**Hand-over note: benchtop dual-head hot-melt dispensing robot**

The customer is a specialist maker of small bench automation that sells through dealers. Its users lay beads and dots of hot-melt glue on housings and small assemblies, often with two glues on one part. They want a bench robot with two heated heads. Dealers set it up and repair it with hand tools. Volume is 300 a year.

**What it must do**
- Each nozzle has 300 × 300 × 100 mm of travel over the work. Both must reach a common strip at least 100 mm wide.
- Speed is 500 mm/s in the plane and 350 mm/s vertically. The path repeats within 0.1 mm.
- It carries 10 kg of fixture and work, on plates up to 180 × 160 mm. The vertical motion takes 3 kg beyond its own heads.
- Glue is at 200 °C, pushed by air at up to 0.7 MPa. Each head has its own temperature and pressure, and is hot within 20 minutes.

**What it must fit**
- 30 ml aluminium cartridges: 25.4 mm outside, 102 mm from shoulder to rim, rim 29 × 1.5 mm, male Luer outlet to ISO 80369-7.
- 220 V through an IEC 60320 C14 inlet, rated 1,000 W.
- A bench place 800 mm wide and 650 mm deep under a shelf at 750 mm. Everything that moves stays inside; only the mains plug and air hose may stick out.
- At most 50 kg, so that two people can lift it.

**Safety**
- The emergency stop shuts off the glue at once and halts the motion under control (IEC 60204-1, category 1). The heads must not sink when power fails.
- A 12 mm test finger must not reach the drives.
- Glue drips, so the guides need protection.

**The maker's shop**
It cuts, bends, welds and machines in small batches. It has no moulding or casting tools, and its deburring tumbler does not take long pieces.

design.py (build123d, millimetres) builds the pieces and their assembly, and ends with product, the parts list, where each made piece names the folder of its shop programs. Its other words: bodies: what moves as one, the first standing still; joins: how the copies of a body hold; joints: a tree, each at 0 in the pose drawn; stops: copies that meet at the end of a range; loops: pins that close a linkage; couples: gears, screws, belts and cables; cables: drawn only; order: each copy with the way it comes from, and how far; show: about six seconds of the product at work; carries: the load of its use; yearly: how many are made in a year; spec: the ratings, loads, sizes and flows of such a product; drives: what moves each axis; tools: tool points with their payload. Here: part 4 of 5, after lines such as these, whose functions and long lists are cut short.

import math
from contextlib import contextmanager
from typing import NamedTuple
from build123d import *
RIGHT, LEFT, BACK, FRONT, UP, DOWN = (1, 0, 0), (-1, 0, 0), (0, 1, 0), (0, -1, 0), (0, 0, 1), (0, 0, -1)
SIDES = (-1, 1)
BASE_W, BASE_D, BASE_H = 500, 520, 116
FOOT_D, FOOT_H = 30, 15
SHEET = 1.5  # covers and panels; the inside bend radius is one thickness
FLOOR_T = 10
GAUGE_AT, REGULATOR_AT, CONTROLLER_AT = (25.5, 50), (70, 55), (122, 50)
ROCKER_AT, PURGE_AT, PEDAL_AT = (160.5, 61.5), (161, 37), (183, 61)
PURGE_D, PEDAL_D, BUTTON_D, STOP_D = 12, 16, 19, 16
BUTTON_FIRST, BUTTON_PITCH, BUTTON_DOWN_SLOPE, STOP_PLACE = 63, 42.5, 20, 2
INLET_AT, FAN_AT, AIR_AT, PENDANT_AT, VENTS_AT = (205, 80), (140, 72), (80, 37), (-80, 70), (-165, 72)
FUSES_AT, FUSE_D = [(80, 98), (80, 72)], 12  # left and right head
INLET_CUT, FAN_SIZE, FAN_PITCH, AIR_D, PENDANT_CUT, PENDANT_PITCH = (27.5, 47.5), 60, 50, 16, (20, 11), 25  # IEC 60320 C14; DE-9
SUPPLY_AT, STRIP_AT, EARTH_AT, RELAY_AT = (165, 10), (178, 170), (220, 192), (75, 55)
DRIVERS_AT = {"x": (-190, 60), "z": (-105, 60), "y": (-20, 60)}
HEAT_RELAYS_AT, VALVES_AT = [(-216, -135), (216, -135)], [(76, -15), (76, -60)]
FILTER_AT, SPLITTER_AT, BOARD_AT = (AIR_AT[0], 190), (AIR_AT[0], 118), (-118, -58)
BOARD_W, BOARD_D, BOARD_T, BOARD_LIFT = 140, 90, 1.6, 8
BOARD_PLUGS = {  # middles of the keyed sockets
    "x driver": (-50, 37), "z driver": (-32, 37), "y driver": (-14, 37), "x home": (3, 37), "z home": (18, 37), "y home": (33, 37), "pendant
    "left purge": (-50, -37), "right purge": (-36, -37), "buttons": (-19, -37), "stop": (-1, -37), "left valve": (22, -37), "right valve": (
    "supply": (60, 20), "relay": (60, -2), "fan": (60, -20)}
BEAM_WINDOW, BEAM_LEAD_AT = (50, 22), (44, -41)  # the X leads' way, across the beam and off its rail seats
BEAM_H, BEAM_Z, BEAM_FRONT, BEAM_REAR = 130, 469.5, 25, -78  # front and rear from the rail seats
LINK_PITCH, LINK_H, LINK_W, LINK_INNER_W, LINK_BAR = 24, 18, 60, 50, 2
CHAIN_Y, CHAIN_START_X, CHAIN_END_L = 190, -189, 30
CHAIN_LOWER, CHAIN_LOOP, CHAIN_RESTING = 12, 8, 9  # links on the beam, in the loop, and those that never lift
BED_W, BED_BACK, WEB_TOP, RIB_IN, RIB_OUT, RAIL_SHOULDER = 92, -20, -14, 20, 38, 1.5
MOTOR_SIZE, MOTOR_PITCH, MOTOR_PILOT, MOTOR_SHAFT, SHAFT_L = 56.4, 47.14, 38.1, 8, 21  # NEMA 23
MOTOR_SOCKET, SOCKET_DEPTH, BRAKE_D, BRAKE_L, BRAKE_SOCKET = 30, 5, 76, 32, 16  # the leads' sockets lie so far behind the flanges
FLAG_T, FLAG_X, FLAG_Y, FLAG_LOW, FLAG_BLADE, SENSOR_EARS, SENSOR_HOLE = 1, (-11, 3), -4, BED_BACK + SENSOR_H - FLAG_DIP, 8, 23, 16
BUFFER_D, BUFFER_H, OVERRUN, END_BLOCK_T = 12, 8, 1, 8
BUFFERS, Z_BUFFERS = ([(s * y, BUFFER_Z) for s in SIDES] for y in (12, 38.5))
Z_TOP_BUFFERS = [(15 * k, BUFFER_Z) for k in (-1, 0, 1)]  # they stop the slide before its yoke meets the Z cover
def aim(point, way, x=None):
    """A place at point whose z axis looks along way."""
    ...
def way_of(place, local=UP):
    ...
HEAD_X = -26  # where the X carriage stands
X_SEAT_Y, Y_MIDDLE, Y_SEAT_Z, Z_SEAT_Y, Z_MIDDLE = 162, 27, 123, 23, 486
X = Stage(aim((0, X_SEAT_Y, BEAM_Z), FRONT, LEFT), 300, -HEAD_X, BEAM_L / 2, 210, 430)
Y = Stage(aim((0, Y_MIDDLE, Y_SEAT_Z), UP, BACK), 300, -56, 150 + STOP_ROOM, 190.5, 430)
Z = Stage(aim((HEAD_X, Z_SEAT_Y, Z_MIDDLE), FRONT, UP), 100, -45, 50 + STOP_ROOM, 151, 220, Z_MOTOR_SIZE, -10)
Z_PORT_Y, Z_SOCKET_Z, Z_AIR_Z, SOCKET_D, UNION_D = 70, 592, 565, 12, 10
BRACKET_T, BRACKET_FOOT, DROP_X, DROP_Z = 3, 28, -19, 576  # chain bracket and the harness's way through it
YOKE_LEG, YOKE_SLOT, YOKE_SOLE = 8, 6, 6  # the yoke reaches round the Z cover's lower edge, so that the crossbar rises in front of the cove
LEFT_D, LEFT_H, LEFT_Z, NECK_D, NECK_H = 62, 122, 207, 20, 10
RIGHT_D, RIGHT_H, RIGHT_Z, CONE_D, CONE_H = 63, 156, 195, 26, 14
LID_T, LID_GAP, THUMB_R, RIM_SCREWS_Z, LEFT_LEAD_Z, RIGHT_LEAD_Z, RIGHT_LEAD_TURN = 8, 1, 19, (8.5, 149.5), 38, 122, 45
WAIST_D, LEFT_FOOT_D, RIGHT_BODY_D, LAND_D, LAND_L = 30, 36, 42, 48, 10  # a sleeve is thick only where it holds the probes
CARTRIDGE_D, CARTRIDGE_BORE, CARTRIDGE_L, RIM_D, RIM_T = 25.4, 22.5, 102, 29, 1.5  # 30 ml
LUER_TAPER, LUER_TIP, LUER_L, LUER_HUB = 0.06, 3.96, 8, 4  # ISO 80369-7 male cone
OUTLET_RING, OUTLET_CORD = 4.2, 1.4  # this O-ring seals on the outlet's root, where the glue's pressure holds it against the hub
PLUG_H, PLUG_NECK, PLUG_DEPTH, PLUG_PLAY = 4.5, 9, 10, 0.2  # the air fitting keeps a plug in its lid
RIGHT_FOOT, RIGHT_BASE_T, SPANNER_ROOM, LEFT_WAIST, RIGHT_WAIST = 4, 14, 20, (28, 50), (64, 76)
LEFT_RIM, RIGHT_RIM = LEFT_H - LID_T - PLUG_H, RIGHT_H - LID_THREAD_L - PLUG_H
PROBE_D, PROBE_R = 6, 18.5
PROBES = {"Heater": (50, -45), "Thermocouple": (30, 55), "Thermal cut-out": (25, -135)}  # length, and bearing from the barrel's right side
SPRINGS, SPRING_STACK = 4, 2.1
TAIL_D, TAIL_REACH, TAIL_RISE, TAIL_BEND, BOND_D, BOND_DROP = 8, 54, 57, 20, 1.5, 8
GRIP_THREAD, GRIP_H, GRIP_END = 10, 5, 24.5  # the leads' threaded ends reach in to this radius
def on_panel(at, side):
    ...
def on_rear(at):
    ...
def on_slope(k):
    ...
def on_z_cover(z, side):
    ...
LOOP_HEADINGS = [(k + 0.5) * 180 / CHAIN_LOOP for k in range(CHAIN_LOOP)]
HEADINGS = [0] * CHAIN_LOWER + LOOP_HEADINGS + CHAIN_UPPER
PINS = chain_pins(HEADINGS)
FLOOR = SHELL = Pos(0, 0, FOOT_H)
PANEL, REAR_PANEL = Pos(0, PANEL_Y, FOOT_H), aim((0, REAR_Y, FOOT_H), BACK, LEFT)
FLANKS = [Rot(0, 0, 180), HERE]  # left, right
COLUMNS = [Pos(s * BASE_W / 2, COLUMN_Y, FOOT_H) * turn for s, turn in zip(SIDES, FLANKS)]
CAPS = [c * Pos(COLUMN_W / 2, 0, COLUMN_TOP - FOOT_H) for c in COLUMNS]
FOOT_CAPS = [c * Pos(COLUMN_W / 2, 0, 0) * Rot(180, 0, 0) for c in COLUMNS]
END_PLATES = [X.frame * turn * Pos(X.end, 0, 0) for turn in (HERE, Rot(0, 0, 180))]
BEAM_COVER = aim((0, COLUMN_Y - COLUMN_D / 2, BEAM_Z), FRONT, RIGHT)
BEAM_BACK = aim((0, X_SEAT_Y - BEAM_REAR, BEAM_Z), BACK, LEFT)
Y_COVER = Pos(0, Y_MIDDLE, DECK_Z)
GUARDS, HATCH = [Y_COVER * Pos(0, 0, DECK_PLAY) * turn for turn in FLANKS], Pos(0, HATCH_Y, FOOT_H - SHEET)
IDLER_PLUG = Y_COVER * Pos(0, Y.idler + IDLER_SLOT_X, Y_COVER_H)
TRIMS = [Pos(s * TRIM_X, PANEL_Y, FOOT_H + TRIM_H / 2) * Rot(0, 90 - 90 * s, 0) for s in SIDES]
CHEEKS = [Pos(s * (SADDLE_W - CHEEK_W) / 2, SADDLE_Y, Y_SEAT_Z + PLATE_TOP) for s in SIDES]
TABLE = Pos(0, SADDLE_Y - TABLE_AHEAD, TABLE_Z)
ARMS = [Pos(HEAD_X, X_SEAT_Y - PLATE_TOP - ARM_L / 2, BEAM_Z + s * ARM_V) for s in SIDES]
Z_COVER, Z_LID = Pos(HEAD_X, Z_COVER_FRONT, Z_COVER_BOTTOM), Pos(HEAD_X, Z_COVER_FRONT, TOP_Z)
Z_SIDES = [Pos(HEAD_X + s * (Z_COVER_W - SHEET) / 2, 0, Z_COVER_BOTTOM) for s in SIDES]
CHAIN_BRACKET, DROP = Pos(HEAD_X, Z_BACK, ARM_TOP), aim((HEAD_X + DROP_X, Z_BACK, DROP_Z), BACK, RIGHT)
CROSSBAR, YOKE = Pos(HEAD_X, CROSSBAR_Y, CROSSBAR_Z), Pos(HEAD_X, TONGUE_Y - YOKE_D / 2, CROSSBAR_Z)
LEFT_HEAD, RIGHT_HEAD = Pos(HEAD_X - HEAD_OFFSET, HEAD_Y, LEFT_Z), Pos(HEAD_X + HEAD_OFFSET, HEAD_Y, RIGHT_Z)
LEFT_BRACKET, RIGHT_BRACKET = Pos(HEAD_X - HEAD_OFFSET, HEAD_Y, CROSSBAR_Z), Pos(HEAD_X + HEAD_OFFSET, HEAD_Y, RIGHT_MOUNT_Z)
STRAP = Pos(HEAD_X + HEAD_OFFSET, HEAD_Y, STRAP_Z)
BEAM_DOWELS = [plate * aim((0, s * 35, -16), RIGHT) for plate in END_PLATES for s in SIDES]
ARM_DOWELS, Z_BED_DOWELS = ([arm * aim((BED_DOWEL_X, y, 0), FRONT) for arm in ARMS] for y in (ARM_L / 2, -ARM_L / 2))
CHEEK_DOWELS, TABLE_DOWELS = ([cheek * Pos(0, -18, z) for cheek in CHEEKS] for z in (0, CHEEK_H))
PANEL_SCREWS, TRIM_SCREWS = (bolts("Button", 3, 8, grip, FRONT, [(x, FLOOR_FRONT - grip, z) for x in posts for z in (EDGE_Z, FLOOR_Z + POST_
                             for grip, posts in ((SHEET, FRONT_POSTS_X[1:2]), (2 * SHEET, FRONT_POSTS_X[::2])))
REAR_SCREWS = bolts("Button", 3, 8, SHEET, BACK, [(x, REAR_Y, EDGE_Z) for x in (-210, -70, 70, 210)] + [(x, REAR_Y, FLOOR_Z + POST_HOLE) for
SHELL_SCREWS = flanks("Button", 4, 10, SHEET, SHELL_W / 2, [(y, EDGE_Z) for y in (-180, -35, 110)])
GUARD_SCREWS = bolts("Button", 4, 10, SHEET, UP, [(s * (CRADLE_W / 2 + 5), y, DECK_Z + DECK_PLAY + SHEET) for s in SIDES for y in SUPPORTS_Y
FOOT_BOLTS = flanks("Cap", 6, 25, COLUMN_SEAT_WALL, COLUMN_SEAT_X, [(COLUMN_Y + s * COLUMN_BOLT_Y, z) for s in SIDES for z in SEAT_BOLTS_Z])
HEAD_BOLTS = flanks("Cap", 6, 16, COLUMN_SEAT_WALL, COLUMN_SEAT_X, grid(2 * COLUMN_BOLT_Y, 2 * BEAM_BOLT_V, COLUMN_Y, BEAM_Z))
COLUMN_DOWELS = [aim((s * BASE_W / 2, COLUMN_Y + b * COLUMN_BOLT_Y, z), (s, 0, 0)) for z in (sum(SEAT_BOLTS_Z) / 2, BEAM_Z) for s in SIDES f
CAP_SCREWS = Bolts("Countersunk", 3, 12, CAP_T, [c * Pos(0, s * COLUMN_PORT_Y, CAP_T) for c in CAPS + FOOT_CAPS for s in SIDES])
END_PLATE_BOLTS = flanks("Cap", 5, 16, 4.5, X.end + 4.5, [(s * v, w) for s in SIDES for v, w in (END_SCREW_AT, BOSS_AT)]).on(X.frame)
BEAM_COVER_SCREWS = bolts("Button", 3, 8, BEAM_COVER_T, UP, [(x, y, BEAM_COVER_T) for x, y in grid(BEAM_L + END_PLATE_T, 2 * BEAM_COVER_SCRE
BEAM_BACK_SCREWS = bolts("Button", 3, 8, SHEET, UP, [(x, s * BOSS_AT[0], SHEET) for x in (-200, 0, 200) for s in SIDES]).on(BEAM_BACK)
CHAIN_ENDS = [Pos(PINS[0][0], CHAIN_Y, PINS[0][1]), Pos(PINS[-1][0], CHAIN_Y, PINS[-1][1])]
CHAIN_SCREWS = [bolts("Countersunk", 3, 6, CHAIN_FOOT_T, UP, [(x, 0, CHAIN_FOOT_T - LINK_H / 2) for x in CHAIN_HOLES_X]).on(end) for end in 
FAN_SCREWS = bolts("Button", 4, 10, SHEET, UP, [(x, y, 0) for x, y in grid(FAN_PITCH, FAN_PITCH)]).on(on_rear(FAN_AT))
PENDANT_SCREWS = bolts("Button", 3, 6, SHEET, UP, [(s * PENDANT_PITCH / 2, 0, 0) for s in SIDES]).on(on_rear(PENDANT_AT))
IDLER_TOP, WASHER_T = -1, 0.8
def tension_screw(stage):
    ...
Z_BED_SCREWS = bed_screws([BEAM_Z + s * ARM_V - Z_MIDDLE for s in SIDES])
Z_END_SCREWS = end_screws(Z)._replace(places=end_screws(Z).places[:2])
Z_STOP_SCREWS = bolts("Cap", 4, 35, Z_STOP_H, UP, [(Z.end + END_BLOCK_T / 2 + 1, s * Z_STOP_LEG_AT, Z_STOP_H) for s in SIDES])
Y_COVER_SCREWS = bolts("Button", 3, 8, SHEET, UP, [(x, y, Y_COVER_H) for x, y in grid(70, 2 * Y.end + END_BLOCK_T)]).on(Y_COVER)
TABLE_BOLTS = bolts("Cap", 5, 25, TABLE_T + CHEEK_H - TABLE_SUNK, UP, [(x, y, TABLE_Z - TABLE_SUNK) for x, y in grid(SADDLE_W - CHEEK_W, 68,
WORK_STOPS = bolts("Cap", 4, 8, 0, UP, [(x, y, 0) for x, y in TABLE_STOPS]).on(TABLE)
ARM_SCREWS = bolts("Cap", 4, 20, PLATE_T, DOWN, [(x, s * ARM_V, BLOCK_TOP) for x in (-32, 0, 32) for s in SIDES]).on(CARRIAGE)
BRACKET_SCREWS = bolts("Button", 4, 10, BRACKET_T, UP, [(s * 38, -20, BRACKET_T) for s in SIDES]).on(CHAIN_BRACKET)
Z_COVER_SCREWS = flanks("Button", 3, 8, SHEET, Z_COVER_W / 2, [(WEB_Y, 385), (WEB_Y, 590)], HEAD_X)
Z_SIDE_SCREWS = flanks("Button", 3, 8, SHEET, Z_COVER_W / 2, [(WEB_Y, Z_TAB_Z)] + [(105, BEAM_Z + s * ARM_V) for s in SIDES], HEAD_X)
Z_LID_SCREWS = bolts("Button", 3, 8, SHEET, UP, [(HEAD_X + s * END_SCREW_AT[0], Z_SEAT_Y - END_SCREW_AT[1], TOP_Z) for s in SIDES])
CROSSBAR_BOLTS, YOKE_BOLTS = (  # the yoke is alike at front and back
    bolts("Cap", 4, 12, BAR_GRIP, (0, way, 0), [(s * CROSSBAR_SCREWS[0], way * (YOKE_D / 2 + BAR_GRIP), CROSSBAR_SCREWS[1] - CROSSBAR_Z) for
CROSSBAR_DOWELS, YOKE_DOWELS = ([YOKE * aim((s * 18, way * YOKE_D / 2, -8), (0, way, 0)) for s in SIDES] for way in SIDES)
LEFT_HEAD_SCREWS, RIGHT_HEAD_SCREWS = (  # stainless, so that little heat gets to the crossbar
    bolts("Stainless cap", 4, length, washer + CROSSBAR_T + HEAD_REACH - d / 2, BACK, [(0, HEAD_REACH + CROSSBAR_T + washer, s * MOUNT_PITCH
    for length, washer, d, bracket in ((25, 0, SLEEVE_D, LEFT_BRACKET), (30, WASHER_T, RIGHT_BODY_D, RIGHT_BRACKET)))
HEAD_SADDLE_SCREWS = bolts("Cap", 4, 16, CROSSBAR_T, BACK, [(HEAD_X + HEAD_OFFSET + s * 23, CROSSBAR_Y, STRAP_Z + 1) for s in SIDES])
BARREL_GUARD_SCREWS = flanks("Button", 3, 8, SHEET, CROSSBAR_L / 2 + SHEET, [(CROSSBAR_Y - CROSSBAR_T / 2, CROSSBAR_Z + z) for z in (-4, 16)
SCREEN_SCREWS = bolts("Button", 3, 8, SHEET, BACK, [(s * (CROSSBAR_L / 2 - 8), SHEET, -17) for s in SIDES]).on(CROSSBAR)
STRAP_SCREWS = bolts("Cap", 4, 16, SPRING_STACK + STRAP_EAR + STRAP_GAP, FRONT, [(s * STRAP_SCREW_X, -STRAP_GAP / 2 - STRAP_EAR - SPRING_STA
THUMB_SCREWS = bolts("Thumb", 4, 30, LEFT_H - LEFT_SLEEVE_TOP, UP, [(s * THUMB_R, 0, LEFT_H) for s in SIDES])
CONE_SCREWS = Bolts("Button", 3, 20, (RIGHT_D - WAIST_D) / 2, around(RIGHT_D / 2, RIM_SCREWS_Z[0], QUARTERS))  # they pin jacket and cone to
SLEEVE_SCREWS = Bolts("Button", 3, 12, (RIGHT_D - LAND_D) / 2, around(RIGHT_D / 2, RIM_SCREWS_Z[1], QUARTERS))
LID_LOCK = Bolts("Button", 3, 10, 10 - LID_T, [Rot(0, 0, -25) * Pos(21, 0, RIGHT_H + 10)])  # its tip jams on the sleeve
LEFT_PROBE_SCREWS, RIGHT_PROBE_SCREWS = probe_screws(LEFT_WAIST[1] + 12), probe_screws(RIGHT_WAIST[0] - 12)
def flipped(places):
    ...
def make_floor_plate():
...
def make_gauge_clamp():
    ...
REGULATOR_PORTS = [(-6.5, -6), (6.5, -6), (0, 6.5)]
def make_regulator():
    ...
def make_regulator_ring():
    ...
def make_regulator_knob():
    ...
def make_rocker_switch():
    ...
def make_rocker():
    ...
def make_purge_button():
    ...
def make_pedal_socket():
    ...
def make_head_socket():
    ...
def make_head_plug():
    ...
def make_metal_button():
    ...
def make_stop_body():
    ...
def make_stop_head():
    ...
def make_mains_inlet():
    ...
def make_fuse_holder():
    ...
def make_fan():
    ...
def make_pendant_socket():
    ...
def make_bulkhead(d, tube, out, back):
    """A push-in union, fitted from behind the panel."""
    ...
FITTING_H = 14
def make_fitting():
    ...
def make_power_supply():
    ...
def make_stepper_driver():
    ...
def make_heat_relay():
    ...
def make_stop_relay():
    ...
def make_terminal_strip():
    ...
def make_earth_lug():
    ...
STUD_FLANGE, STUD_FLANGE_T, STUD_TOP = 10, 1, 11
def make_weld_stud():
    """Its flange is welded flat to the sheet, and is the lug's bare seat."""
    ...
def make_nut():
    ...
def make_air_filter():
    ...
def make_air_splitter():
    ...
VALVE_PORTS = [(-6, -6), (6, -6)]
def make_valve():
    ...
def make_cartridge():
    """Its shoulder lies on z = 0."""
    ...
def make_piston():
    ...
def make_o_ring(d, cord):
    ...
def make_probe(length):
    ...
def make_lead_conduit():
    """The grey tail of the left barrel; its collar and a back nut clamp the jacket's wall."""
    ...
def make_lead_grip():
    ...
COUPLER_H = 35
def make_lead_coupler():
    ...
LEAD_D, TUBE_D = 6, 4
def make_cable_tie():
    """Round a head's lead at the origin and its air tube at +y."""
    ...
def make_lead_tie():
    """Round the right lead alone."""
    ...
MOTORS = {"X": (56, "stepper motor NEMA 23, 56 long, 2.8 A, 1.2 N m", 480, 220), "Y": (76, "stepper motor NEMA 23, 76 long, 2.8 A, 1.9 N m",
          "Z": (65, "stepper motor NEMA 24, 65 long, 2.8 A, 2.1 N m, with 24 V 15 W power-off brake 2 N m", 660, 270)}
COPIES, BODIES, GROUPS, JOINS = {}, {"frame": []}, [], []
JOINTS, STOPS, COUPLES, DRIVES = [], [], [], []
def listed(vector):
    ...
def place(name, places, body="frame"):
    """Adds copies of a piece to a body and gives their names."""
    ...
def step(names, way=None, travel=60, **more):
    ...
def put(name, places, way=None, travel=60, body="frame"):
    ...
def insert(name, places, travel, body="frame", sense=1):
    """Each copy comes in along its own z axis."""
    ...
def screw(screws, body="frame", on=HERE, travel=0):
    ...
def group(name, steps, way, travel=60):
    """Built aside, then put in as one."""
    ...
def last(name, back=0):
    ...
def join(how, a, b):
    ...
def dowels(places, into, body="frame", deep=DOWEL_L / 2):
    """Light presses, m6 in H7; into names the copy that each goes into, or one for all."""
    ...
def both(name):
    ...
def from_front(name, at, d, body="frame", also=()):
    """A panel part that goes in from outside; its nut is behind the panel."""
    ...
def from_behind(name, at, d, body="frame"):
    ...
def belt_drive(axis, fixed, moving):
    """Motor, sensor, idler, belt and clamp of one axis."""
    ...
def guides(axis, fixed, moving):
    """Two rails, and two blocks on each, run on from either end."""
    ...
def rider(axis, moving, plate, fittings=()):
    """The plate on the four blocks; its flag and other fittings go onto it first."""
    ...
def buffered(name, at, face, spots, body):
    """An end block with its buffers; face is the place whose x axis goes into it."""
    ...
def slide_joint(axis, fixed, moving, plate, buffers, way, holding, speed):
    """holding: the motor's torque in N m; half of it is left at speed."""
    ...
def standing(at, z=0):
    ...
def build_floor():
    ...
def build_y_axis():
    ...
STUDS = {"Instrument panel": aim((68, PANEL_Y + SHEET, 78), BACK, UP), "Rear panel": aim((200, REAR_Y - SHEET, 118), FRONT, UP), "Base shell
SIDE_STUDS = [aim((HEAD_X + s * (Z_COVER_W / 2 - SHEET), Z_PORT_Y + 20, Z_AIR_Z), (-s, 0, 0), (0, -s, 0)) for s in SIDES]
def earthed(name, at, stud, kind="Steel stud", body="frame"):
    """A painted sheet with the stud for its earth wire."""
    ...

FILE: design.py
def build_panels():
    front = earthed("Instrument panel", PANEL, STUDS["Instrument panel"])
    for s in SIDES:
        controller, gauge, regulator, rocker = (on_panel(at, s) for at in (CONTROLLER_AT, GAUGE_AT, REGULATOR_AT, ROCKER_AT))
        front += step(place("Controller", controller) + place("Controller keys", controller), FRONT, 100) + put("Controller clamp", controller, BACK, 90)
        front += step([copy for name in ("Gauge", "Gauge dial", "Gauge pointer") for copy in place(name, gauge)], FRONT, 45) + put("Gauge clamp", gauge, BACK, 40)
        front += step(place("Regulator", regulator) + place("Regulator knob", regulator), BACK, 40) + put("Regulator ring", regulator, FRONT, 30)
        front += insert("Fitting", [gauge * aim((0, 0, -32), DOWN)] + [regulator * aim((x, y, -36), DOWN) for x, y in REGULATOR_PORTS], 20)
        front += step(place("Rocker switch", rocker) + place("Rocker", rocker), FRONT, 30)
        front += from_front("Purge button", on_panel(PURGE_AT, s), PURGE_D) + from_behind("Pedal socket", on_panel(PEDAL_AT, s), PEDAL_D)
        join("clamp", last("Controller clamp"), last("Controller"))
        for name, how in (("Gauge clamp", "clamp"), ("Gauge dial", "press"), ("Gauge pointer", "press")):
            join(how, last(name), last("Gauge"))  # the pointer turns on the gauge's own movement
        join("snap", last("Rocker switch"), "Instrument panel-1")
    rear = earthed("Rear panel", REAR_PANEL, STUDS["Rear panel"]) + put("Mains inlet", on_rear(INLET_AT), BACK, 40) + from_behind("Air inlet", on_rear(AIR_AT), AIR_D)
    rear += put("Fan", on_rear(FAN_AT) * Pos(0, 0, -SHEET), FRONT, 30) + screw(FAN_SCREWS) + put("Pendant socket", on_rear(PENDANT_AT), FRONT, 20) + screw(PENDANT_SCREWS)
    join("snap", "Mains inlet-1", "Rear panel-1")
    for at in FUSES_AT:
        rear += from_front("Fuse holder", on_rear(at), FUSE_D)
    steps = group("front panel", front, FRONT, 100) + screw(PANEL_SCREWS) + put("Panel trim", TRIMS, FRONT, 30) + screw(TRIM_SCREWS)
    return steps + group("rear panel", rear, BACK, 50) + screw(REAR_SCREWS)


def build_shell():
    """It goes on last, when all is wired, and comes off again by its six side screws; table and Y cover stay."""
    shell = earthed("Base shell", SHELL, STUDS["Base shell"])
    for k in range(4):
        shell += from_front("Stop switch", on_slope(k), STOP_D, also=["Stop mushroom"]) if k == STOP_PLACE else from_front("Metal button", on_slope(k), BUTTON_D)
    return group("shell", shell, FRONT, BASE_D + 20) + screw(SHELL_SCREWS)

def build_table():
    steps = put("Deck guard", GUARDS, UP) + screw(GUARD_SCREWS) + rider("Y", "table", "Saddle") + dowels(CHEEK_DOWELS, "Saddle-1", "table")
    steps += put("Y cover", Y_COVER, UP) + screw(Y_COVER_SCREWS) + put("Hole plug", IDLER_PLUG, UP, 15)
    join("snap", "Hole plug-1", "Y cover-1")
    steps += put("Table cheek", CHEEKS, UP, body="table") + dowels(TABLE_DOWELS, both("Table cheek"), "table") + put("Table", TABLE, UP, body="table")
    return steps + screw(TABLE_BOLTS, "table") + screw(WORK_STOPS, "table")


def build_bridge():
    arms = dowels(ARM_DOWELS, "X carriage-1", "carriage") + put("Carriage arm", ARMS, FRONT, body="carriage") + screw(ARM_SCREWS, "carriage")
    beam = put("X beam", X.frame) + belt_drive("X", "frame", "carriage") + guides("X", "frame", "carriage") + rider("X", "carriage", "X carriage", arms) + dowels(BEAM_DOWELS, "X beam-1")
    for k, at in enumerate(END_PLATES):
        plate = buffered("Beam end plate", at, at, BUFFERS, "frame") + dowels(COLUMN_DOWELS[4 + 2 * k:6 + 2 * k], last("Beam end plate"))
        beam += group(f"beam end {k + 1}", plate, way_of(at, RIGHT), 30)
    slide_joint("X", "frame", "carriage", "X carriage", [last("Buffer"), last("Buffer", 2)], RIGHT, 1.2, 500)
    beam += screw(END_PLATE_BOLTS) + screw(tension_screw(X), on=X.frame)
    left, right = ([screws._replace(places=screws.places[k:k + 4]) for screws in (FOOT_BOLTS, HEAD_BOLTS)] for k in (0, 4))
    steps = put("Column", COLUMNS[0], LEFT, 30) + screw(left[0], travel=50) + group("beam", beam, RIGHT, 30) + screw(left[1], travel=50)
    steps += put("Column", COLUMNS[1], RIGHT, 30) + screw(right[0], travel=50) + screw(right[1], travel=50)
    steps += put("Harness cap", CAPS[0], UP, 20) + insert("Column cap", CAPS[1:] + FOOT_CAPS, 10) + screw(CAP_SCREWS)
    return steps + put("Beam cover", BEAM_COVER, FRONT, 110) + screw(BEAM_COVER_SCREWS) + put("Beam back", BEAM_BACK, BACK, 20) + screw(BEAM_BACK_SCREWS)


LINK_BODIES = ["frame"] * CHAIN_RESTING + [f"link {k + 1}" for k in range(CHAIN_RESTING, len(HEADINGS))]
LINKS = [Pos(x, CHAIN_Y, z) * Rot(0, -heading, 0) for (x, z), heading in zip(PINS, HEADINGS)]
LINK_SWING = 45  # the stops that keep a link from bending backward are left out


def build_chain():
    steps = put("Chain bracket", CHAIN_BRACKET, UP, body="carriage") + screw(BRACKET_SCREWS, "carriage") + put("Grommet", DROP, FRONT, 10, "carriage")
    join("snap", "Grommet-1", "Chain bracket-1")
    steps += put("Fixed chain end", CHAIN_ENDS[0], UP, 20) + screw(CHAIN_SCREWS[0]) + put("Moving chain end", CHAIN_ENDS[1], UP, 20, "carriage") + screw(CHAIN_SCREWS[1], "carriage")
    for k, (at, body) in enumerate(zip(LINKS, LINK_BODIES)):
        steps += step(place("Chain link", at, body), in_place="opened")
        if body == "frame":
            join("linked", last("Chain link"), last("Chain link", 1) if k else "Fixed chain end-1")  # pinned like the others, but they never lift
        else:
            bend = HEADINGS[k] - HEADINGS[k - 1]
            JOINTS.append({"name": body, "type": "hinge", "on": LINK_BODIES[k - 1], "moves": body, "at": listed(at.position), "axis": list(FRONT),
                           "range": [0 if k == CHAIN_RESTING else -LINK_SWING - bend, LINK_SWING - bend], "limp": True})
    return steps


def build_z_axis():
    steps = dowels(Z_BED_DOWELS, both("Carriage arm"), "carriage")
    steps += group("z unit", put("Z bed", Z.frame, body="carriage") + belt_drive("Z", "carriage", "slide"), FRONT, 100) + screw(Z_BED_SCREWS, "carriage", Z.frame)
    yoke = put("Z yoke", YOKE, body="slide") + dowels(CROSSBAR_DOWELS + YOKE_DOWELS, "Z yoke-1", "slide", YOKE_LEG)
    steps += guides("Z", "carriage", "slide") + rider("Z", "slide", "Z slide", group("yoke", yoke, FRONT, 20) + screw(YOKE_BOLTS, "slide"))
    lower, upper = Z.frame * FLANKS[0] * Pos(Z.end, 0, 0), Z.frame * Pos(Z.end, 0, 0)
    steps += group("z end", buffered("Z end block", lower, lower, Z_BUFFERS, "carriage"), DOWN, 30)
    steps += screw(Z_END_SCREWS, "carriage", Z.frame) + screw(tension_screw(Z), "carriage", Z.frame)
    steps += group("z stop", buffered("Z stop", upper, upper, Z_TOP_BUFFERS, "carriage"), FRONT, 40) + screw(Z_STOP_SCREWS, "carriage", Z.frame)
    slide_joint("Z", "carriage", "slide", "Z slide", [last("Buffer", len(Z_TOP_BUFFERS)), last("Buffer")], UP, 2.1, 350)
    bar = put("Crossbar", CROSSBAR, body="slide") + put("Rear screen", CROSSBAR, BACK, 20, "slide") + screw(SCREEN_SCREWS, "slide")
    steps += group("crossbar", bar, FRONT, 20) + screw(CROSSBAR_BOLTS, "slide")
    for s, at, stud in zip(SIDES, Z_SIDES, SIDE_STUDS):
        side = earthed("Z side", at, stud, "Alloy stud", "carriage")
        side += from_behind("Head socket", on_z_cover(Z_SOCKET_Z, s), SOCKET_D, "carriage") + from_behind("Air union", on_z_cover(Z_AIR_Z, s), UNION_D, "carriage")
        steps += group(last("Z side").lower(), side, (s, 0, 0), 40)
    steps += screw(Z_SIDE_SCREWS, "carriage") + put("Z cover", Z_COVER, FRONT, 80, "carriage") + screw(Z_COVER_SCREWS, "carriage")
    return steps + put("Z lid", Z_LID, UP, body="carriage") + screw(Z_LID_SCREWS, "carriage")


def probes(head, starts, screws, way):
    steps = []
    for name, at in zip(PROBES, starts):
        steps += put(name, head * at, way, 70, "slide")
    return steps + screw(screws, "slide", head)


def back_nut(head, entry, d):
    """Inside the jacket, on a lead's threaded end; it comes down through the jacket's mouth."""
    at = head * entry
    outside = math.hypot(entry.position.X, entry.position.Y)
    seat = aim((at * Pos(0, 0, math.sqrt(R_JACKET ** 2 - ((d + 3) / 2) ** 2) - outside)).position, -way_of(at), UP)
    return step(place(f"Panel nut M{d}", seat, "slide"), path=[listed(-15 * way_of(at)), [0, 0, 100]])


def charge(hand, head, rim, fitting):
    """Lid, plug and cartridge are clipped together outside, and go in and come out as one."""
    top = head * Pos(0, 0, rim)
    stopper = put(f"{hand} plug", top, body="slide") + put("O-ring", top * Pos(0, 0, SEAL_Z), DOWN, 10, "slide") + put(f"{hand} lid", head, UP, 35, "slide") + put("Fitting", fitting, UP, 20, "slide")
    full = put("Cartridge", top * Pos(0, 0, -CARTRIDGE_L), body="slide") + put("Piston", top * Pos(0, 0, -PLUG_DEPTH - 15), UP, 45, "slide")
    join("press", last("Piston"), last("Cartridge"))
    full += put("Outlet ring", top * Pos(0, 0, -CARTRIDGE_L - LUER_HUB - OUTLET_CORD / 2), DOWN, 12, "slide")
    full += group(f"{hand.lower()} stopper", stopper, UP, 20) + put("Cartridge clip", top, FRONT, 25, "slide")
    join("snap", last("Cartridge clip"), last("Cartridge"))
    return group(f"{hand.lower()} charge", full, UP, 150)


def sprung(screws):
    """Screws that clamp PTFE stand on disc springs, stacked back to back."""
    steps, high = [], SPRING_STACK / SPRINGS
    for k in range(SPRINGS):
        seats = [p * Pos(0, 0, k * high - SPRING_STACK) for p in screws.places]
        steps += put("Disc spring", seats if k % 2 else flipped([p * Pos(0, 0, high) for p in seats]), way_of(seats[0]), 10, "slide")
    return steps + screw(screws, "slide")


def build_heads():
    tail = LEFT_HEAD * Pos(0, 0, LEFT_LEAD_Z)
    left = put("Left jacket", LEFT_HEAD, body="slide") + step(place("Lead conduit", tail, "slide") + place("Lead coupler", tail * Pos(TAIL_REACH, 0, TAIL_RISE), "slide"), RIGHT, 15)
    core = put("Left sleeve", LEFT_HEAD, body="slide") + probes(LEFT_HEAD, probe_places(LEFT_WAIST[1]), LEFT_PROBE_SCREWS, UP)
    left += back_nut(LEFT_HEAD, TAIL, TAIL_D) + group("left core", core, UP, 140) + put("Left nozzle", LEFT_HEAD, DOWN, 35, "slide")
    steps = put("Left bracket", LEFT_BRACKET, FRONT, 20, "slide") + group("left barrel", left, FRONT, 70) + screw(LEFT_HEAD_SCREWS, "slide")
    steps += charge("Left", LEFT_HEAD, LEFT_RIM, HEAD_FITTINGS[0]) + insert("Thumb screw", THUMB_SCREWS.on(LEFT_HEAD).places, 35, "slide")
    starts = [at * Pos(0, 0, -length) for at, (length, _) in zip(probe_places(RIGHT_WAIST[0]), PROBES.values())]
    core = put("Right sleeve", RIGHT_HEAD, body="slide") + probes(RIGHT_HEAD, starts, RIGHT_PROBE_SCREWS, DOWN) + put("Right nozzle", RIGHT_HEAD, DOWN, 25, "slide")
    right = put("Right jacket", RIGHT_HEAD, body="slide") + insert("Lead grip", [RIGHT_HEAD * GRIP], 15, "slide") + back_nut(RIGHT_HEAD, GRIP, GRIP_THREAD)
    right += group("right core", core, DOWN, 160) + screw(SLEEVE_SCREWS, "slide", RIGHT_HEAD) + put("Right cone", RIGHT_HEAD, DOWN, 35, "slide") + screw(CONE_SCREWS, "slide", RIGHT_HEAD)
    steps += put("Head saddle", STRAP, FRONT, 20, "slide") + screw(HEAD_SADDLE_SCREWS, "slide") + put("Right bracket", RIGHT_BRACKET, FRONT, 20, "slide") + group("right barrel", right, FRONT, 70)
    steps += insert("Washer", [p * Pos(0, 0, -WASHER_T) for p in RIGHT_HEAD_SCREWS.places], 10, "slide") + screw(RIGHT_HEAD_SCREWS, "slide")
    steps += put("Head strap", STRAP, FRONT, 45, "slide") + sprung(STRAP_SCREWS)
    join("clamp", "Head strap-1", "Right jacket-1")
    steps += charge("Right", RIGHT_HEAD, RIGHT_RIM, HEAD_FITTINGS[1]) + screw(LID_LOCK, "slide", RIGHT_HEAD)
    steps += put("Barrel guard", CROSSBAR, FRONT, 110, "slide") + screw(BARREL_GUARD_SCREWS, "slide")
    return steps + insert("Head plug", [on_z_cover(Z_SOCKET_Z, s) for s in SIDES], 20, "carriage")


HEAD_FITTINGS = [LEFT_HEAD * Pos(0, 0, LEFT_H + PLUG_PLAY), RIGHT_HEAD * Pos(0, 0, LID_TOP + PLUG_PLAY)]


# ================================================================ cables and tubes
BEND = 3.4  # radius, in diameters
CABLES = []


def end(at, x=0, y=0, z=0, way=UP):
    """A terminal of the part at that place: its point, and the way a lead leaves it."""
    return (at * Pos(x, y, z)).position, way_of(at, way)


def laid(body, d, corners):
    """Straight runs between corners that are rounded to the cable's bend."""
    corners = [Vector(c) for c in corners]
    ways = [(b - a).normalized() for a, b in zip(corners, corners[1:])]
    points = [(corners[0], ways[0])]
    for corner, a, b in zip(corners[1:], ways, ways[1:]):
        reach = max(BEND * d * math.tan(math.radians(a.get_angle(b)) / 2), d)
        points += [(corner - a * reach, a), (corner + b * reach, b)]
    return [[body, listed(p), listed(way)] for p, way in points + [(corners[-1], ways[-1])]]


def cable(d, finish, through):
    CABLES.append({"d": d, "finish": finish, "through": through})


def leaving(terminal, d, level):
    point, way = terminal
    return [point, Vector(point.X, point.Y, level) if way.Z > 0.99 else point + way * (5 * d + 2)]


def wire(d, finish, a, b, level, *via):
    """Inside the base, from terminal to terminal, at that height."""
    cable(d, finish, laid("frame", d, leaving(a, d, level) + [(x, y, level) for x, y in via] + leaving(b, d, level)[::-1]))


def pair(a, b, level, *via):
    """A red and a black lead, side by side."""
    for s, finish in zip(SIDES, (PLUS, SHEATH)):
        ends = [(point + Vector(1.25 * s, 0, 0), way) for point, way in (a, b)]
        wire(1.6, finish, *ends, level + s, *[(x + 1.25 * s, y) for x, y in via])


def plug(name):
    return end(standing(BOARD_AT), *BOARD_PLUGS[name], BOARD_LIFT + BOARD_T)


def pole(k, side):
    """1 and 2 live, 3 left heater, 4 right heater, 5 and 6 neutral, 7 and 8 earth."""
    return end(standing(STRIP_AT), 9.5 * (4.5 - k), 5.5 * side, 15)


def heater_fork(k):
    """Where a heater cable's sheath ends, above the strip."""
    point, way = pole(4 + 2 * k, 1)
    return point + (-4.75, 7, 24), way


def supply(k):
    """L, N, earth, three times 0 V, three times 24 V."""
    return end(standing(SUPPLY_AT), 49 - 9.5 * k, 99, 19.5)


def driver(axis, y):
    return end(standing(DRIVERS_AT[axis]), 32, y, 24)


def behind(at, depth, x=0, y=0):
    return end(at, x, y, -depth, DOWN)


LIVE, NEUTRAL, EARTH, PLUS, GREY, SHEATH, AIR = "brown plastic", "blue plastic", "#7fae2a plastic", "red plastic", "grey plastic", "black rubber", "#3a8fd0 plastic"
WHITE_LEAD = "#e6e6e0 plastic"
CORE, TWIN = 2.5, 3  # a single core, and a sheathed pair


def wire_mains():
    inlet, lug = on_rear(INLET_AT), end(standing(EARTH_AT), 0, 11, 4)
    wire(CORE, LIVE, behind(inlet, 32, -7, -10), pole(1, 1), 70)
    wire(CORE, NEUTRAL, behind(inlet, 32, 7, -10), pole(5, 1), 70)
    cable(CORE, EARTH, laid("frame", CORE, [behind(inlet, 32, 7, -18)[0], (INLET_AT[0] - 7, 214, INLET_AT[1] - 18), (EARTH_AT[0], EARTH_AT[1] + 11, 48), lug[0]]))
    wire(CORE, EARTH, lug, pole(7, 1), 54)
    for stud, via in zip(STUDS.values(), ([(90, -150), (96, 150)], [], [(228, -190), (208, -190), (208, 150)])):  # the shell's has slack to draw it off
        wire(CORE, EARTH, end(stud, 0, 11, STUD_FLANGE_T + 4), pole(8, 1), 99, *via)
    for finish, k, to, level in ((LIVE, 1, 0, 58), (NEUTRAL, 5, 1, 58), (EARTH, 7, 2, 62)):
        wire(CORE, finish, pole(k, -1), supply(to), level)
    for k, s in enumerate(SIDES):
        rocker, controller, relay = on_panel(ROCKER_AT, s), on_panel(CONTROLLER_AT, s), standing(HEAT_RELAYS_AT[k])
        across = [(150, -140), (-140, -140)] if s < 0 else []
        fuse = on_rear(FUSES_AT[k])
        wire(CORE, LIVE, pole(2, -s), behind(fuse, 36, -3), FUSES_AT[k][1])
        wire(CORE, LIVE, behind(fuse, 36, 3), behind(rocker, 20, 0, 5.5), 92 - 4 * k, (120, 150), *across, (s * 165, -185))
        wire(CORE, NEUTRAL, pole(6, -s), behind(controller, 80, s * 17.2, 15.5), 84 - 4 * k, *across[:1], (s * 125, -115 - 20 * (s < 0)))
        wire(CORE, LIVE, behind(rocker, 20), behind(controller, 80, s * 17.2, 9.3), 59, (s * 165, -149.5))
        wire(CORE, NEUTRAL, behind(rocker, 20, 0, -5.5), behind(controller, 80, s * 17.2, 15.5), 54, (s * 158, -149.5))  # the rocker's lamp
        wire(CORE, LIVE, behind(rocker, 20), end(relay, -s * 12.7, 24.3, 17), 62, (s * 180, -180))
        fork = heater_fork(k)[0]
        for finish, at in ((LIVE, 3 + k), (NEUTRAL, 5 + k), (EARTH, 7 + k)):  # the heater cable's cores
            cable(1.6, finish, laid("frame", 1.6, [pole(at, 1)[0], pole(at, 1)[0] + (0, 0, 6), fork - (0, 0, 6), fork]))
        wire(CORE, LIVE, end(relay, s * 12.7, 24.3, 17), pole(3 + k, -1), 96 - 20 * k, *[(-190, -90), (150, -90)] * (s < 0))
        wire(TWIN, GREY, behind(controller, 80, s * 17.2, -9.3), end(relay, -s * 12.7, -24.3, 17), 56, (s * 175, -140))


def wire_controls():
    relay = standing(RELAY_AT)
    wire(4, GREY, supply(8), plug("supply"), 66, (120, 10))
    wire(CORE, PLUS, supply(7), end(relay, 8, 4, 45), 82)
    feed = {PLUS: end(relay, 8, 18, 45), SHEATH: supply(4)}
    for k, axis in enumerate("yzx"):
        for finish, y, level in ((PLUS, 11, 82), (SHEATH, 6, 76)):
            wire(CORE, finish, feed[finish], driver(axis, y), level if k == 0 else 58 + 4 * k, *[(100, 100), (50, 100)] * (k == 0 and finish == SHEATH))
            feed[finish] = driver(axis, y)
        wire(4, GREY, plug(f"{axis} driver"), driver(axis, -32), 66)
    wire(3, GREY, plug("relay"), end(relay, -8, -18, 45), 84)
    for k in range(4):  # the shell's leads lie in long loops, so that it draws off while they are plugged in
        d, name = (4, "stop") if k == STOP_PLACE else (TWIN, "buttons")
        x, y, level = 112 + 22 * k, -150 + 5 * k, 73 + 2 * k
        loop = [(x, -160, 118), (x, 130, 118), (x, 130, level), (x, y, level), (-90, y, level)]
        cable(d, GREY, laid("frame", d, leaving(behind(on_slope(k), 30 if k == STOP_PLACE else 32), d, level) + loop + leaving(plug(name), d, level)[::-1]))
    for k, (s, side) in enumerate(zip(SIDES, ("left", "right"))):
        purge = behind(on_panel(PURGE_AT, s), 22)
        wire(TWIN, GREY, purge, plug(f"{side} purge"), 50 + 26 * k, (s * 170, -150), *[(150, -125), (-130, -125)] * k)
        wire(TWIN, GREY, behind(on_panel(PEDAL_AT, s), 13), purge, 49, (s * 172, -196))
        pair(plug(f"{side} valve"), end(standing(VALVES_AT[k]), 0, 20, 19.5), 52 + 4 * k)
    pair(plug("fan"), behind(on_rear(FAN_AT), SHEET + 24), 72, (106, -78), (106, 200))
    wire(4, GREY, plug("pendant"), behind(on_rear(PENDANT_AT), SHEET + 12), 70, (-84, 130))
    wire(3, GREY, plug("y home"), behind(Y.frame * Pos(Y.sensor, FLAG_Y, BED_BACK), 0), 83, (-74, 120), (-74, Y_MIDDLE + Y.sensor))
    wire(6, SHEATH, driver("y", 34), end(Y.frame, Y.motor, MOTOR_SIZE / 2 - SOCKET_DEPTH, Y.seat - MOTOR_SOCKET, BACK), 75, (-10, 140), (-80, 140), (-80, 185))


def pipe_air():
    rear, splitter = on_rear(AIR_AT), standing(SPLITTER_AT)
    cable(8, AIR, laid("frame", 8, [(rear * Pos(0, 0, -6)).position, (*FILTER_AT, AIR_AT[1]) + Vector(0, 18, 0)]))
    cable(8, AIR, laid("frame", 8, [(*FILTER_AT, AIR_AT[1]) + Vector(0, -18, 0), (*SPLITTER_AT, AIR_AT[1])]))
    for k, s in enumerate(SIDES):
        ports = [behind(on_panel(REGULATOR_AT, s), 36 + FITTING_H, x, y) for x, y in REGULATOR_PORTS]
        across = [(78, -160), (-40, -160)]
        wire(TUBE_D, AIR, end(splitter, 6 * s, -2, 22), ports[0], 97 - 5 * k, *(across if s < 0 else [(95, -120)]))
        wire(TUBE_D, AIR, ports[2], behind(on_panel(GAUGE_AT, s), 32 + FITTING_H), 56)
        wire(TUBE_D, AIR, ports[1], end(standing(VALVES_AT[k]), *VALVE_PORTS[1], 18 + FITTING_H), 88 - 14 * k, *([(-30, -128), (90, -128)] if s < 0 else [(82, -130)]))


HARNESS = {"Z motor": 6, "brake": 3, "left heater": 5, "left probe": TWIN, "right probe": TWIN, "right heater": 5, "Z home": 3, "left air": TUBE_D, "right air": TUBE_D}
HARNESS_Z, DUCT_X, LEAD_X = 80, -271, -261


def slack(terminal, side, low, reach):
    """The last corners to a side plate: a loop that lets it swing aside."""
    turn = terminal - (side * reach, 0, 0)
    return [(HEAD_X + DROP_X, 108, low), (turn.X, turn.Y, low), turn, terminal]


def lay_harness():
    """One layer, from the base up the left column and through the drag chain into the Z unit.
    The loom is made and tested with its side plates on; its small ends, ferrules and board plugs, are fed down from the Z unit into the open base."""
    sockets = [behind(on_z_cover(Z_SOCKET_Z, s), 10)[0] for s in SIDES]
    unions = [behind(on_z_cover(Z_AIR_Z, s), 6)[0] for s in SIDES]
    motor, brake = ((Z.frame * Pos(Z.motor - size / 2 + SOCKET_DEPTH, 0, Z.seat - back)).position for size, back in ((Z.size, MOTOR_SOCKET), (BRAKE_D, MOTORS["Z"][0] + BRAKE_SOCKET)))
    sensor = (Z.frame * Pos(Z.sensor, FLAG_Y, BED_BACK)).position
    ways = {  # the terminal in the base, the corners from there, and the last corners in the Z unit
        "Z motor": (driver("z", 34), [(-100, 130)], [motor - (0, 0, 33), motor]),
        "brake": (plug("brake"), [(-92, -60), (-92, 160)], [brake - (0, 0, 19), brake]),
        "left heater": (heater_fork(0), [(110, 136), (-100, 136)], slack(sockets[0] - (0, 0, 1.5), -1, 545, 22)),
        "left probe": (behind(on_panel(CONTROLLER_AT, -1), 80, 17.2, 3.1), [(-104, -110), (-100, 160)], slack(sockets[0] + (0, 0, 2.5), -1, 551, 14)),
        "right probe": (behind(on_panel(CONTROLLER_AT, 1), 80, -17.2, 3.1), [(100, -110), (100, 122), (-96, 122)], slack(sockets[1] + (0, 0, 2.5), 1, 540, 14)),
        "right heater": (heater_fork(1), [(110, 128), (-88, 128)], slack(sockets[1] - (0, 0, 1.5), 1, 535, 22)),
        "Z home": (plug("z home"), [(-82, 120)], [sensor + (0, 19, 0), sensor]),
        "left air": (end(standing(VALVES_AT[0]), *VALVE_PORTS[0], 18 + FITTING_H), [(-76, 10)], slack(unions[0], -1, 535, 32)),
        "right air": (end(standing(VALVES_AT[1]), *VALVE_PORTS[0], 18 + FITTING_H), [(-70, 0)], slack(unions[1], 1, 531, 32))}
    lane = -(sum(HARNESS.values()) + 0.4 * (len(HARNESS) - 1)) / 2
    for (name, d), height in zip(HARNESS.items(), (72, 62, 88, 66, 70, 94, 77, 82, 98)):
        (start, via, finish), y = ways[name], CHAIN_Y + lane + d / 2
        lane += d + 0.4
        level, drop_x = DROP_Z + CHAIN_Y - y, HEAD_X + DROP_X
        base = leaving(start, d, height) + [(a, b, height) for a, b in via] + [(min(via[-1][0], -60) - 12, y, height), (-140, y, height), (-200, y, HARNESS_Z)]
        through = laid("frame", d, base + [(DUCT_X, y, HARNESS_Z), (DUCT_X, y, 567), (-226, y, PINS[0][1]), (PINS[CHAIN_RESTING][0] - LINK_PITCH / 2, y, PINS[0][1])])
        through += [[body, listed((at * Pos(LINK_PITCH / 2, y - CHAIN_Y, 0)).position), listed(way_of(at, RIGHT))] for at, body in zip(LINKS, LINK_BODIES) if body != "frame"]
        through += laid("carriage", d, [(PINS[-1][0] - 10, y, PINS[-1][1]), (drop_x, y, PINS[-1][1]), (drop_x, y, level), (drop_x, 124 if name == "brake" else 112, level), *finish])
        cable(d, SHEATH, through)
    for s, stud, socket in zip(SIDES, SIDE_STUDS, sockets):  # each side plate's earth, from its socket's earth pin
        lug, pin = end(stud, 0, 11, STUD_FLANGE_T + 4)[0], socket + (0, 3.5, 0)
        cable(1.6, EARTH, laid("carriage", 1.6, [lug, lug - (12.5 * s, 0, 0), pin - (9 * s, 0, 0), pin]))
    level, sensor = BEAM_Z - BEAM_LEAD_AT[0], (X.frame * Pos(X.sensor, FLAG_Y, BED_BACK)).position
    motor = (X.frame * Pos(X.motor - X.size / 2 + SOCKET_DEPTH, 0, X.seat - MOTOR_SOCKET)).position
    for d, start, y, finish in ((6, driver("x", 34), motor.Y, [(-155, motor.Y, level), (-155, motor.Y, BEAM_Z), motor]),
                                (3, plug("x home"), 199.5, [(-125, 199.5, level), (-125, 199.5, sensor.Z), (sensor.X, 199.5, sensor.Z), sensor])):
        cable(d, SHEATH, laid("frame", d, leaving(start, d, 90) + [(start[0].X - 5, y, 90), (LEAD_X, y, 90), (LEAD_X, y, level), *finish]))


def hung(points, first, final):
    """A free loop through (body, point); first and final are its ways at the two ends."""
    spots = [Vector(p) for _, p in points]
    ways = [Vector(first)] + [((b - a).normalized() + (c - b).normalized()).normalized() for a, b, c in zip(spots, spots[1:], spots[2:])] + [Vector(final).normalized()]
    return [[body, listed(p), listed(way)] for (body, _), p, way in zip(points, spots, ways)]


def pinched(through, ties):
    """A tie holds its cables straight for a few millimetres."""
    return [[body, listed(Vector(p) + Vector(way) * run), way] for k, (body, p, way) in enumerate(through) for run in ((-2, 0, 2) if k in ties else (0,))]


def hang_head_loops():
    """Each head's white silicone lead and clear FEP air tube, tied together three times; the loops take up the Z travel."""
    steps = []
    gland = RIGHT_HEAD * GRIP * Pos(0, 0, GRIP_H - 1)
    loops = [  # side, the lead's way, the ties' places on it, the lead's last heading, the tube's way before and after the ties
        (-1, [(-150, 68, 581), (-213, 60, 563), (-260, 24, 520), (-202, -16, 499), (-132, -40, 460), (-85, -60, 406), (-64, -66, 362),
              LEFT_HEAD.position + (TAIL_REACH, 0, LEFT_LEAD_Z + TAIL_RISE + COUPLER_H)], (1, 2, 4), DOWN, [(-122, 70, 571), (-172, 72, 583)], [(-109, -62, 402)]),
        (1, [(80, 70, 591), (120, 66, 569), (157, 46, 533), (148, 5, 492), (121, -34, 448), (120, -34, 411), (125, -25, 377), (121, -21, 358), (108, -24, 332), gland.position], (1, 2, 4), -way_of(gland),
         [(75, 70, 570)], [(75, -60, 402)])]
    for (s, points, ties, heading, before, after), fitting in zip(loops, HEAD_FITTINGS):
        bodies = ["carriage"] * 4 + ["slide"] * len(points)
        lead = hung(list(zip(bodies, [end(on_z_cover(Z_SOCKET_Z, s), z=33.5)[0], *points])), (s, 0, 0), heading)
        beside = []
        for k in range(ties[0], ties[-1] + 1):
            body, point, way = lead[k + 1]
            at = aim(point, way, Vector(FRONT).cross(Vector(way)))
            beside.append([body, listed((at * Pos(0, (LEAD_D + TUBE_D) / 2, 0)).position), way])
            if k in ties:
                steps += step(place("Cable tie", at, body), in_place="tied")
        first = hung([("carriage", p) for p in (end(on_z_cover(Z_AIR_Z, s), z=8)[0], *before, beside[0][1])], (s, 0, 0), beside[0][2])
        final = hung([("slide", p) for p in (beside[-1][1], *after, end(fitting, z=FITTING_H)[0])], beside[-1][2], DOWN)
        single = [len(lead) - 3] if s > 0 else []  # a fourth tie, on the right lead alone
        for body, point, way in (lead[k] for k in single):
            steps += step(place("Lead tie", aim(point, way, Vector(FRONT).cross(Vector(way))), body), in_place="tied")
        cable(LEAD_D, WHITE_LEAD, pinched(lead, [k + 1 for k in ties] + single))
        cable(TUBE_D, "clear", first[:-1] + pinched(beside, [k - ties[0] for k in ties]) + final[1:])
    return steps

def wire_heads():
    """Inside the jackets: live through the cut-out to the heater, neutral back, earth from the heater's sheath, and the thermocouple's pair."""
    heater, probe, cut_out = (bearing for _, bearing in PROBES.values())
    for head, top, z, out in ((LEFT_HEAD, LEFT_WAIST[1], LEFT_LEAD_Z, 0), (RIGHT_HEAD, RIGHT_WAIST[0], sum(RIGHT_WAIST) / 2 + 1, RIGHT_LEAD_TURN)):
        for d, colour, start, to, r, lift in ((1.2, "brown", cut_out, out, -1.4, 1.6), (1.2, "brown", cut_out, heater, 1.4, 3.2), (1.2, "blue", heater, out, 0, 0),
                                              (1.2, "green", heater, out, -1.4, -1.6), (1.5, "grey", probe, out, 0, 0)):
            level, count = z + lift * math.copysign(1, z - top), 1 + int(abs(to - start) // 50)
            ring = [Rot(0, 0, start + (to - start) * n / count) * Pos(PROBE_R + r, 0, level) for n in range(count + 1)]
            corners, way_out = [ring[0] * Pos(0, 0, top - level), *ring], Rot(0, 0, out)
            if to != out:
                corners.append(ring[-1] * Pos(0, 0, top - level))
            elif head is LEFT_HEAD:
                corners.append(way_out * Pos(LEFT_D / 2, 0, level))
            else:  # up the air gap to the grip
                side, gap = 2.1 if colour == "grey" else 0.8 * lift - 0.6, RIGHT_BODY_D / 2 + 1.5
                corners[-1:] = [way_out * Pos(gap, side, level), way_out * Pos(gap, side, RIGHT_LEAD_Z), way_out * Pos(RIGHT_D / 2, side, RIGHT_LEAD_Z)]
                if len(ring) == 2 and abs(to - start) < 30:
                    del corners[1]
            through = laid("slide", d, [(head * c).position for c in corners])
            if to == out and head is LEFT_HEAD:  # on through the conduit to its coupler
                through += [["slide", listed((head * Pos(x, 0, height)).position), list(way)]
                            for x, height, way in ((TAIL_REACH - TAIL_BEND, level, RIGHT), (TAIL_REACH + z - level, z + TAIL_BEND, UP), (TAIL_REACH + z - level, z + TAIL_RISE, UP))]
            cable(d, f"{colour} glass-fibre sleeved silicone", through)
    # The thin white lead beside the left tail bonds the coupler's shell to the heater's earthed sheath.
    tail, beside, sheath = LEFT_HEAD * Pos(0, 0, LEFT_LEAD_Z), TAIL_REACH + (TAIL_D + BOND_D) / 2 + 0.5, Rot(0, 0, heater) * Pos(PROBE_R + 1.5, 0, 0)
    outside = [(TAIL_REACH + 6.5, TAIL_RISE + 32), (TAIL_REACH + 12, TAIL_RISE + 32), (TAIL_REACH + 9, TAIL_RISE), (beside, TAIL_RISE - 20), (beside, 10), (TAIL_REACH - 10, -BOND_DROP), (PROBE_R + 3, -BOND_DROP)]
    corners = [Pos(x, 0, z) for x, z in outside] + [sheath * Pos(0, 0, z) for z in (-BOND_DROP, LEFT_WAIST[1] - LEFT_LEAD_Z)]
    cable(BOND_D, WHITE_LEAD, laid("slide", BOND_D, [(tail * c).position for c in corners]))


ORDER = build_floor() + build_y_axis() + build_panels() + build_table() + build_bridge() + build_chain() + build_z_axis() + build_heads() + hang_head_loops() + build_shell()
for lay in (wire_mains, wire_controls, pipe_air, lay_harness, wire_heads):
    lay()


def x_move(links):
    """X by two link pitches for each link that rolls through the chain's loop."""
    headings = [0] * (CHAIN_LOWER + links) + LOOP_HEADINGS + [180] * len(HEADINGS)
    return {"x": 2 * LINK_PITCH * links, **{LINK_BODIES[k]: headings[k] - headings[k - 1] - HEADINGS[k] + HEADINGS[k - 1] for k in range(CHAIN_RESTING, len(HEADINGS) - 6)}}


def copies(name, piece):
    return [at * piece for at in COPIES[name]]


if __name__ == "__main__":
    assembly = Compound(children=[
        *copies("Floor plate", make_floor_plate()),  # Floor plate
        *copies("Left sleeve", make_left_sleeve()),  # Left sleeve
        *copies("Right sleeve", make_right_sleeve()),  # Right sleeve
        *copies("Left plug", make_left_plug()),  # Left plug
        *copies("Right plug", make_right_plug()),  # Right plug
        *copies("Cartridge clip", make_cartridge_clip()),  # Cartridge clip
        *copies("Column seat", make_column_seat()),  # Column seat
        *copies("Y support", make_y_support()),  # Y support
        *copies("Panel post", make_panel_post()),  # Panel post
        *copies("Idler block", make_idler_block()),  # Idler block
        *copies("Belt anchor", make_belt_anchor()),  # Belt anchor
        *copies("Belt jaw", make_belt_jaw()),  # Belt jaw
        *copies("Y end block", make_y_end_block()),  # Y end block
        *copies("Saddle", make_saddle()),  # Saddle
        *copies("Table cheek", make_table_cheek()),  # Table cheek
        *copies("Table", make_table()),  # Table
        *copies("Beam end plate", make_beam_end_plate()),  # Beam end plate
        *copies("X carriage", make_x_carriage()),  # X carriage
        *copies("Carriage arm", make_carriage_arm()),  # Carriage arm
        *copies("Z end block", make_z_end_block()),  # Z end block
        *copies("Z stop", make_z_stop()),  # Z stop
        *copies("Z slide", make_z_slide()),  # Z slide
        *copies("Z yoke", make_z_yoke()),  # Z yoke
        *copies("Crossbar", make_crossbar()),  # Crossbar
        *copies("Left bracket", make_left_bracket()),  # Left bracket
        *copies("Right bracket", make_right_bracket()),  # Right bracket
        *copies("Head saddle", make_head_saddle()),  # Head saddle
        *copies("Head strap", make_head_strap()),  # Head strap
        *copies("Y bed", make_y_bed()),  # Y bed
        *copies("Z bed", make_z_bed()),  # Z bed
        *copies("X beam", make_x_beam()),  # X beam
        *copies("Column", make_column()),  # Column
        *copies("Base shell", make_base_shell()),  # Base shell
        *copies("Instrument panel", make_instrument_panel()),  # Instrument panel
        *copies("Panel trim", make_panel_trim()),  # Panel trim
        *copies("Rear panel", make_rear_panel()),  # Rear panel
        *copies("Y cover", make_y_cover()),  # Y cover
        *copies("Deck guard", make_deck_guard()),  # Deck guard
        *copies("Home flag", make_home_flag()),  # Home flag
        *copies("Chain bracket", make_chain_bracket()),  # Chain bracket
        *copies("Z cover", make_z_cover()),  # Z cover
        *copies("Z side", make_z_side()),  # Z side
        *copies("Z lid", make_z_lid()),  # Z lid
        *copies("Beam cover", make_beam_cover()),  # Beam cover
        *copies("Beam back", make_beam_back()),  # Beam back
        *copies("Motor hatch", make_motor_hatch()),  # Motor hatch
        *copies("Barrel guard", make_barrel_guard()),  # Barrel guard
        *copies("Rear screen", make_rear_screen()),  # Rear screen
        *copies("Column cap", make_column_cap()),  # Column cap
        *copies("Harness cap", make_harness_cap()),  # Harness cap
        *copies("Left jacket", make_left_jacket()),  # Left jacket
        *copies("Right jacket", make_right_jacket()),  # Right jacket
        *copies("Right cone", make_right_cone()),  # Right cone
        *copies("Left lid", make_left_lid()),  # Left lid
        *copies("Right lid", make_right_lid()),  # Right lid
        *copies("Left nozzle", make_left_nozzle()),  # Left nozzle
        *copies("Right nozzle", make_right_nozzle()),  # Right nozzle
        *copies("Motion board", make_motion_board()),  # Motion board
        *copies("Washer", make_washer()),  # Washer
        *copies("Dowel", make_dowel()),  # Dowel
        *copies("Nut", make_nut()),  # Nut
        *copies("O-ring", make_o_ring(19, 2)),  # O-ring
        *copies("Outlet ring", make_o_ring(OUTLET_RING, OUTLET_CORD)),  # Outlet ring
        *copies("X stator", make_stepper(MOTORS["X"][0])),  # X stator
        *copies("X rotor", make_rotor(MOTORS["X"][0])),  # X rotor
        *copies("X belt", make_belt(X)),  # X belt
        *copies("Y stator", make_stepper(MOTORS["Y"][0])),  # Y stator
        *copies("Y rotor", make_rotor(MOTORS["Y"][0])),  # Y rotor
        *copies("Y belt", make_belt(Y)),  # Y belt
        *copies("Z stator", make_stepper(MOTORS["Z"][0], Z.size, 4)),  # Z stator
        *copies("Z rotor", make_rotor(MOTORS["Z"][0])),  # Z rotor
        *copies("Z belt", make_belt(Z)),  # Z belt
        *copies("Z brake", make_brake()),  # Z brake
        *copies("Long rail", make_rail(X)),  # Long rail
        *copies("Short rail", make_rail(Z)),  # Short rail
        *copies("Rail block", make_rail_block()),  # Rail block
        *copies("Motor pulley", make_motor_pulley()),  # Motor pulley
        *copies("Idler pulley", make_idler_pulley()),  # Idler pulley
        *copies("Bearing inner ring", make_inner_ring()),  # Bearing inner ring
        *copies("Bearing outer ring", make_outer_ring()),  # Bearing outer ring
        *copies("Shoulder screw", make_shoulder_screw()),  # Shoulder screw
        *copies("Home sensor", make_home_sensor()),  # Home sensor
        *copies("Buffer", make_rubber_foot(BUFFER_D, BUFFER_H, 4, END_BLOCK_T)),  # Buffer
        *copies("Foot", make_rubber_foot(FOOT_D, FOOT_H, 8, FLOOR_T)),  # Foot
        *copies("Hole plug", make_hole_plug()),  # Hole plug
        *copies("Grommet", make_grommet()),  # Grommet
        *copies("Chain link", make_chain_link()),  # Chain link
        *copies("Fixed chain end", make_chain_end([], [(0, 1)])),  # Fixed chain end
        *copies("Moving chain end", make_chain_end([(0, 1)], [])),  # Moving chain end
        *copies("Controller", make_controller()),  # Controller
        *copies("Controller keys", make_controller_keys()),  # Controller keys
        *copies("Controller clamp", make_controller_clamp()),  # Controller clamp
        *copies("Gauge", make_gauge()),  # Gauge
        *copies("Gauge dial", make_gauge_dial()),  # Gauge dial
        *copies("Gauge pointer", make_gauge_pointer()),  # Gauge pointer
        *copies("Gauge clamp", make_gauge_clamp()),  # Gauge clamp
        *copies("Regulator", make_regulator()),  # Regulator
        *copies("Regulator knob", make_regulator_knob()),  # Regulator knob
        *copies("Regulator ring", make_regulator_ring()),  # Regulator ring
        *copies("Rocker switch", make_rocker_switch()),  # Rocker switch
        *copies("Rocker", make_rocker()),  # Rocker
        *copies("Purge button", make_purge_button()),  # Purge button
        *copies("Pedal socket", make_pedal_socket()),  # Pedal socket
        *copies("Head socket", make_head_socket()),  # Head socket
        *copies("Head plug", make_head_plug()),  # Head plug
        *copies("Metal button", make_metal_button()),  # Metal button
        *copies("Stop switch", make_stop_body()),  # Stop switch
        *copies("Stop mushroom", make_stop_head()),  # Stop mushroom
        *copies("Air union", make_bulkhead(UNION_D, TUBE_D, 14.5, 14)),  # Air union
        *copies("Air inlet", make_bulkhead(AIR_D, 8, 14, 18)),  # Air inlet
        *copies("Panel nut M8", make_panel_nut(8)),  # Panel nut M8
        *copies("Panel nut M10", make_panel_nut(10)),  # Panel nut M10
        *copies("Panel nut M12", make_panel_nut(12)),  # Panel nut M12
        *copies("Panel nut M16", make_panel_nut(16)),  # Panel nut M16
        *copies("Panel nut M19", make_panel_nut(19)),  # Panel nut M19
        *copies("Fitting", make_fitting()),  # Fitting
        *copies("Mains inlet", make_mains_inlet()),  # Mains inlet
        *copies("Fuse holder", make_fuse_holder()),  # Fuse holder
        *copies("Fan", make_fan()),  # Fan
        *copies("Pendant socket", make_pendant_socket()),  # Pendant socket
        *copies("Power supply", make_power_supply()),  # Power supply
        *copies("Stepper driver", make_stepper_driver()),  # Stepper driver
        *copies("Heat relay", make_heat_relay()),  # Heat relay
        *copies("Stop relay", make_stop_relay()),  # Stop relay
        *copies("Terminal strip", make_terminal_strip()),  # Terminal strip
        *copies("Earth lug", make_earth_lug()),  # Earth lug
        *copies("Steel stud", make_weld_stud()),  # Steel stud
        *copies("Alloy stud", make_weld_stud()),  # Alloy stud
        *copies("Standoff", make_standoff()),  # Standoff
        *copies("Air filter", make_air_filter()),  # Air filter
        *copies("Air splitter", make_air_splitter()),  # Air splitter
        *copies("Valve", make_valve()),  # Valve
        *copies("Thumb screw", make_thumb_screw()),  # Thumb screw
        *copies("Disc spring", make_disc_spring()),  # Disc spring
        *copies("Cartridge", make_cartridge()),  # Cartridge
        *copies("Piston", make_piston()),  # Piston
        *copies("Heater", make_probe(PROBES["Heater"][0])),  # Heater
        *copies("Thermocouple", make_probe(PROBES["Thermocouple"][0])),  # Thermocouple
        *copies("Thermal cut-out", make_probe(PROBES["Thermal cut-out"][0])),  # Thermal cut-out
        *copies("Lead grip", make_lead_grip()),  # Lead grip
        *copies("Lead conduit", make_lead_conduit()),  # Lead conduit
        *copies("Lead coupler", make_lead_coupler()),  # Lead coupler
        *copies("Cable tie", make_cable_tie()),  # Cable tie
        *copies("Lead tie", make_lead_tie()),  # Lead tie
        *copies("Button screw M3x6", make_screw("Button", 3, 6)),  # Button screw M3x6
        *copies("Button screw M3x8", make_screw("Button", 3, 8)),  # Button screw M3x8
        *copies("Button screw M3x10", make_screw("Button", 3, 10)),  # Button screw M3x10
        *copies("Button screw M3x12", make_screw("Button", 3, 12)),  # Button screw M3x12
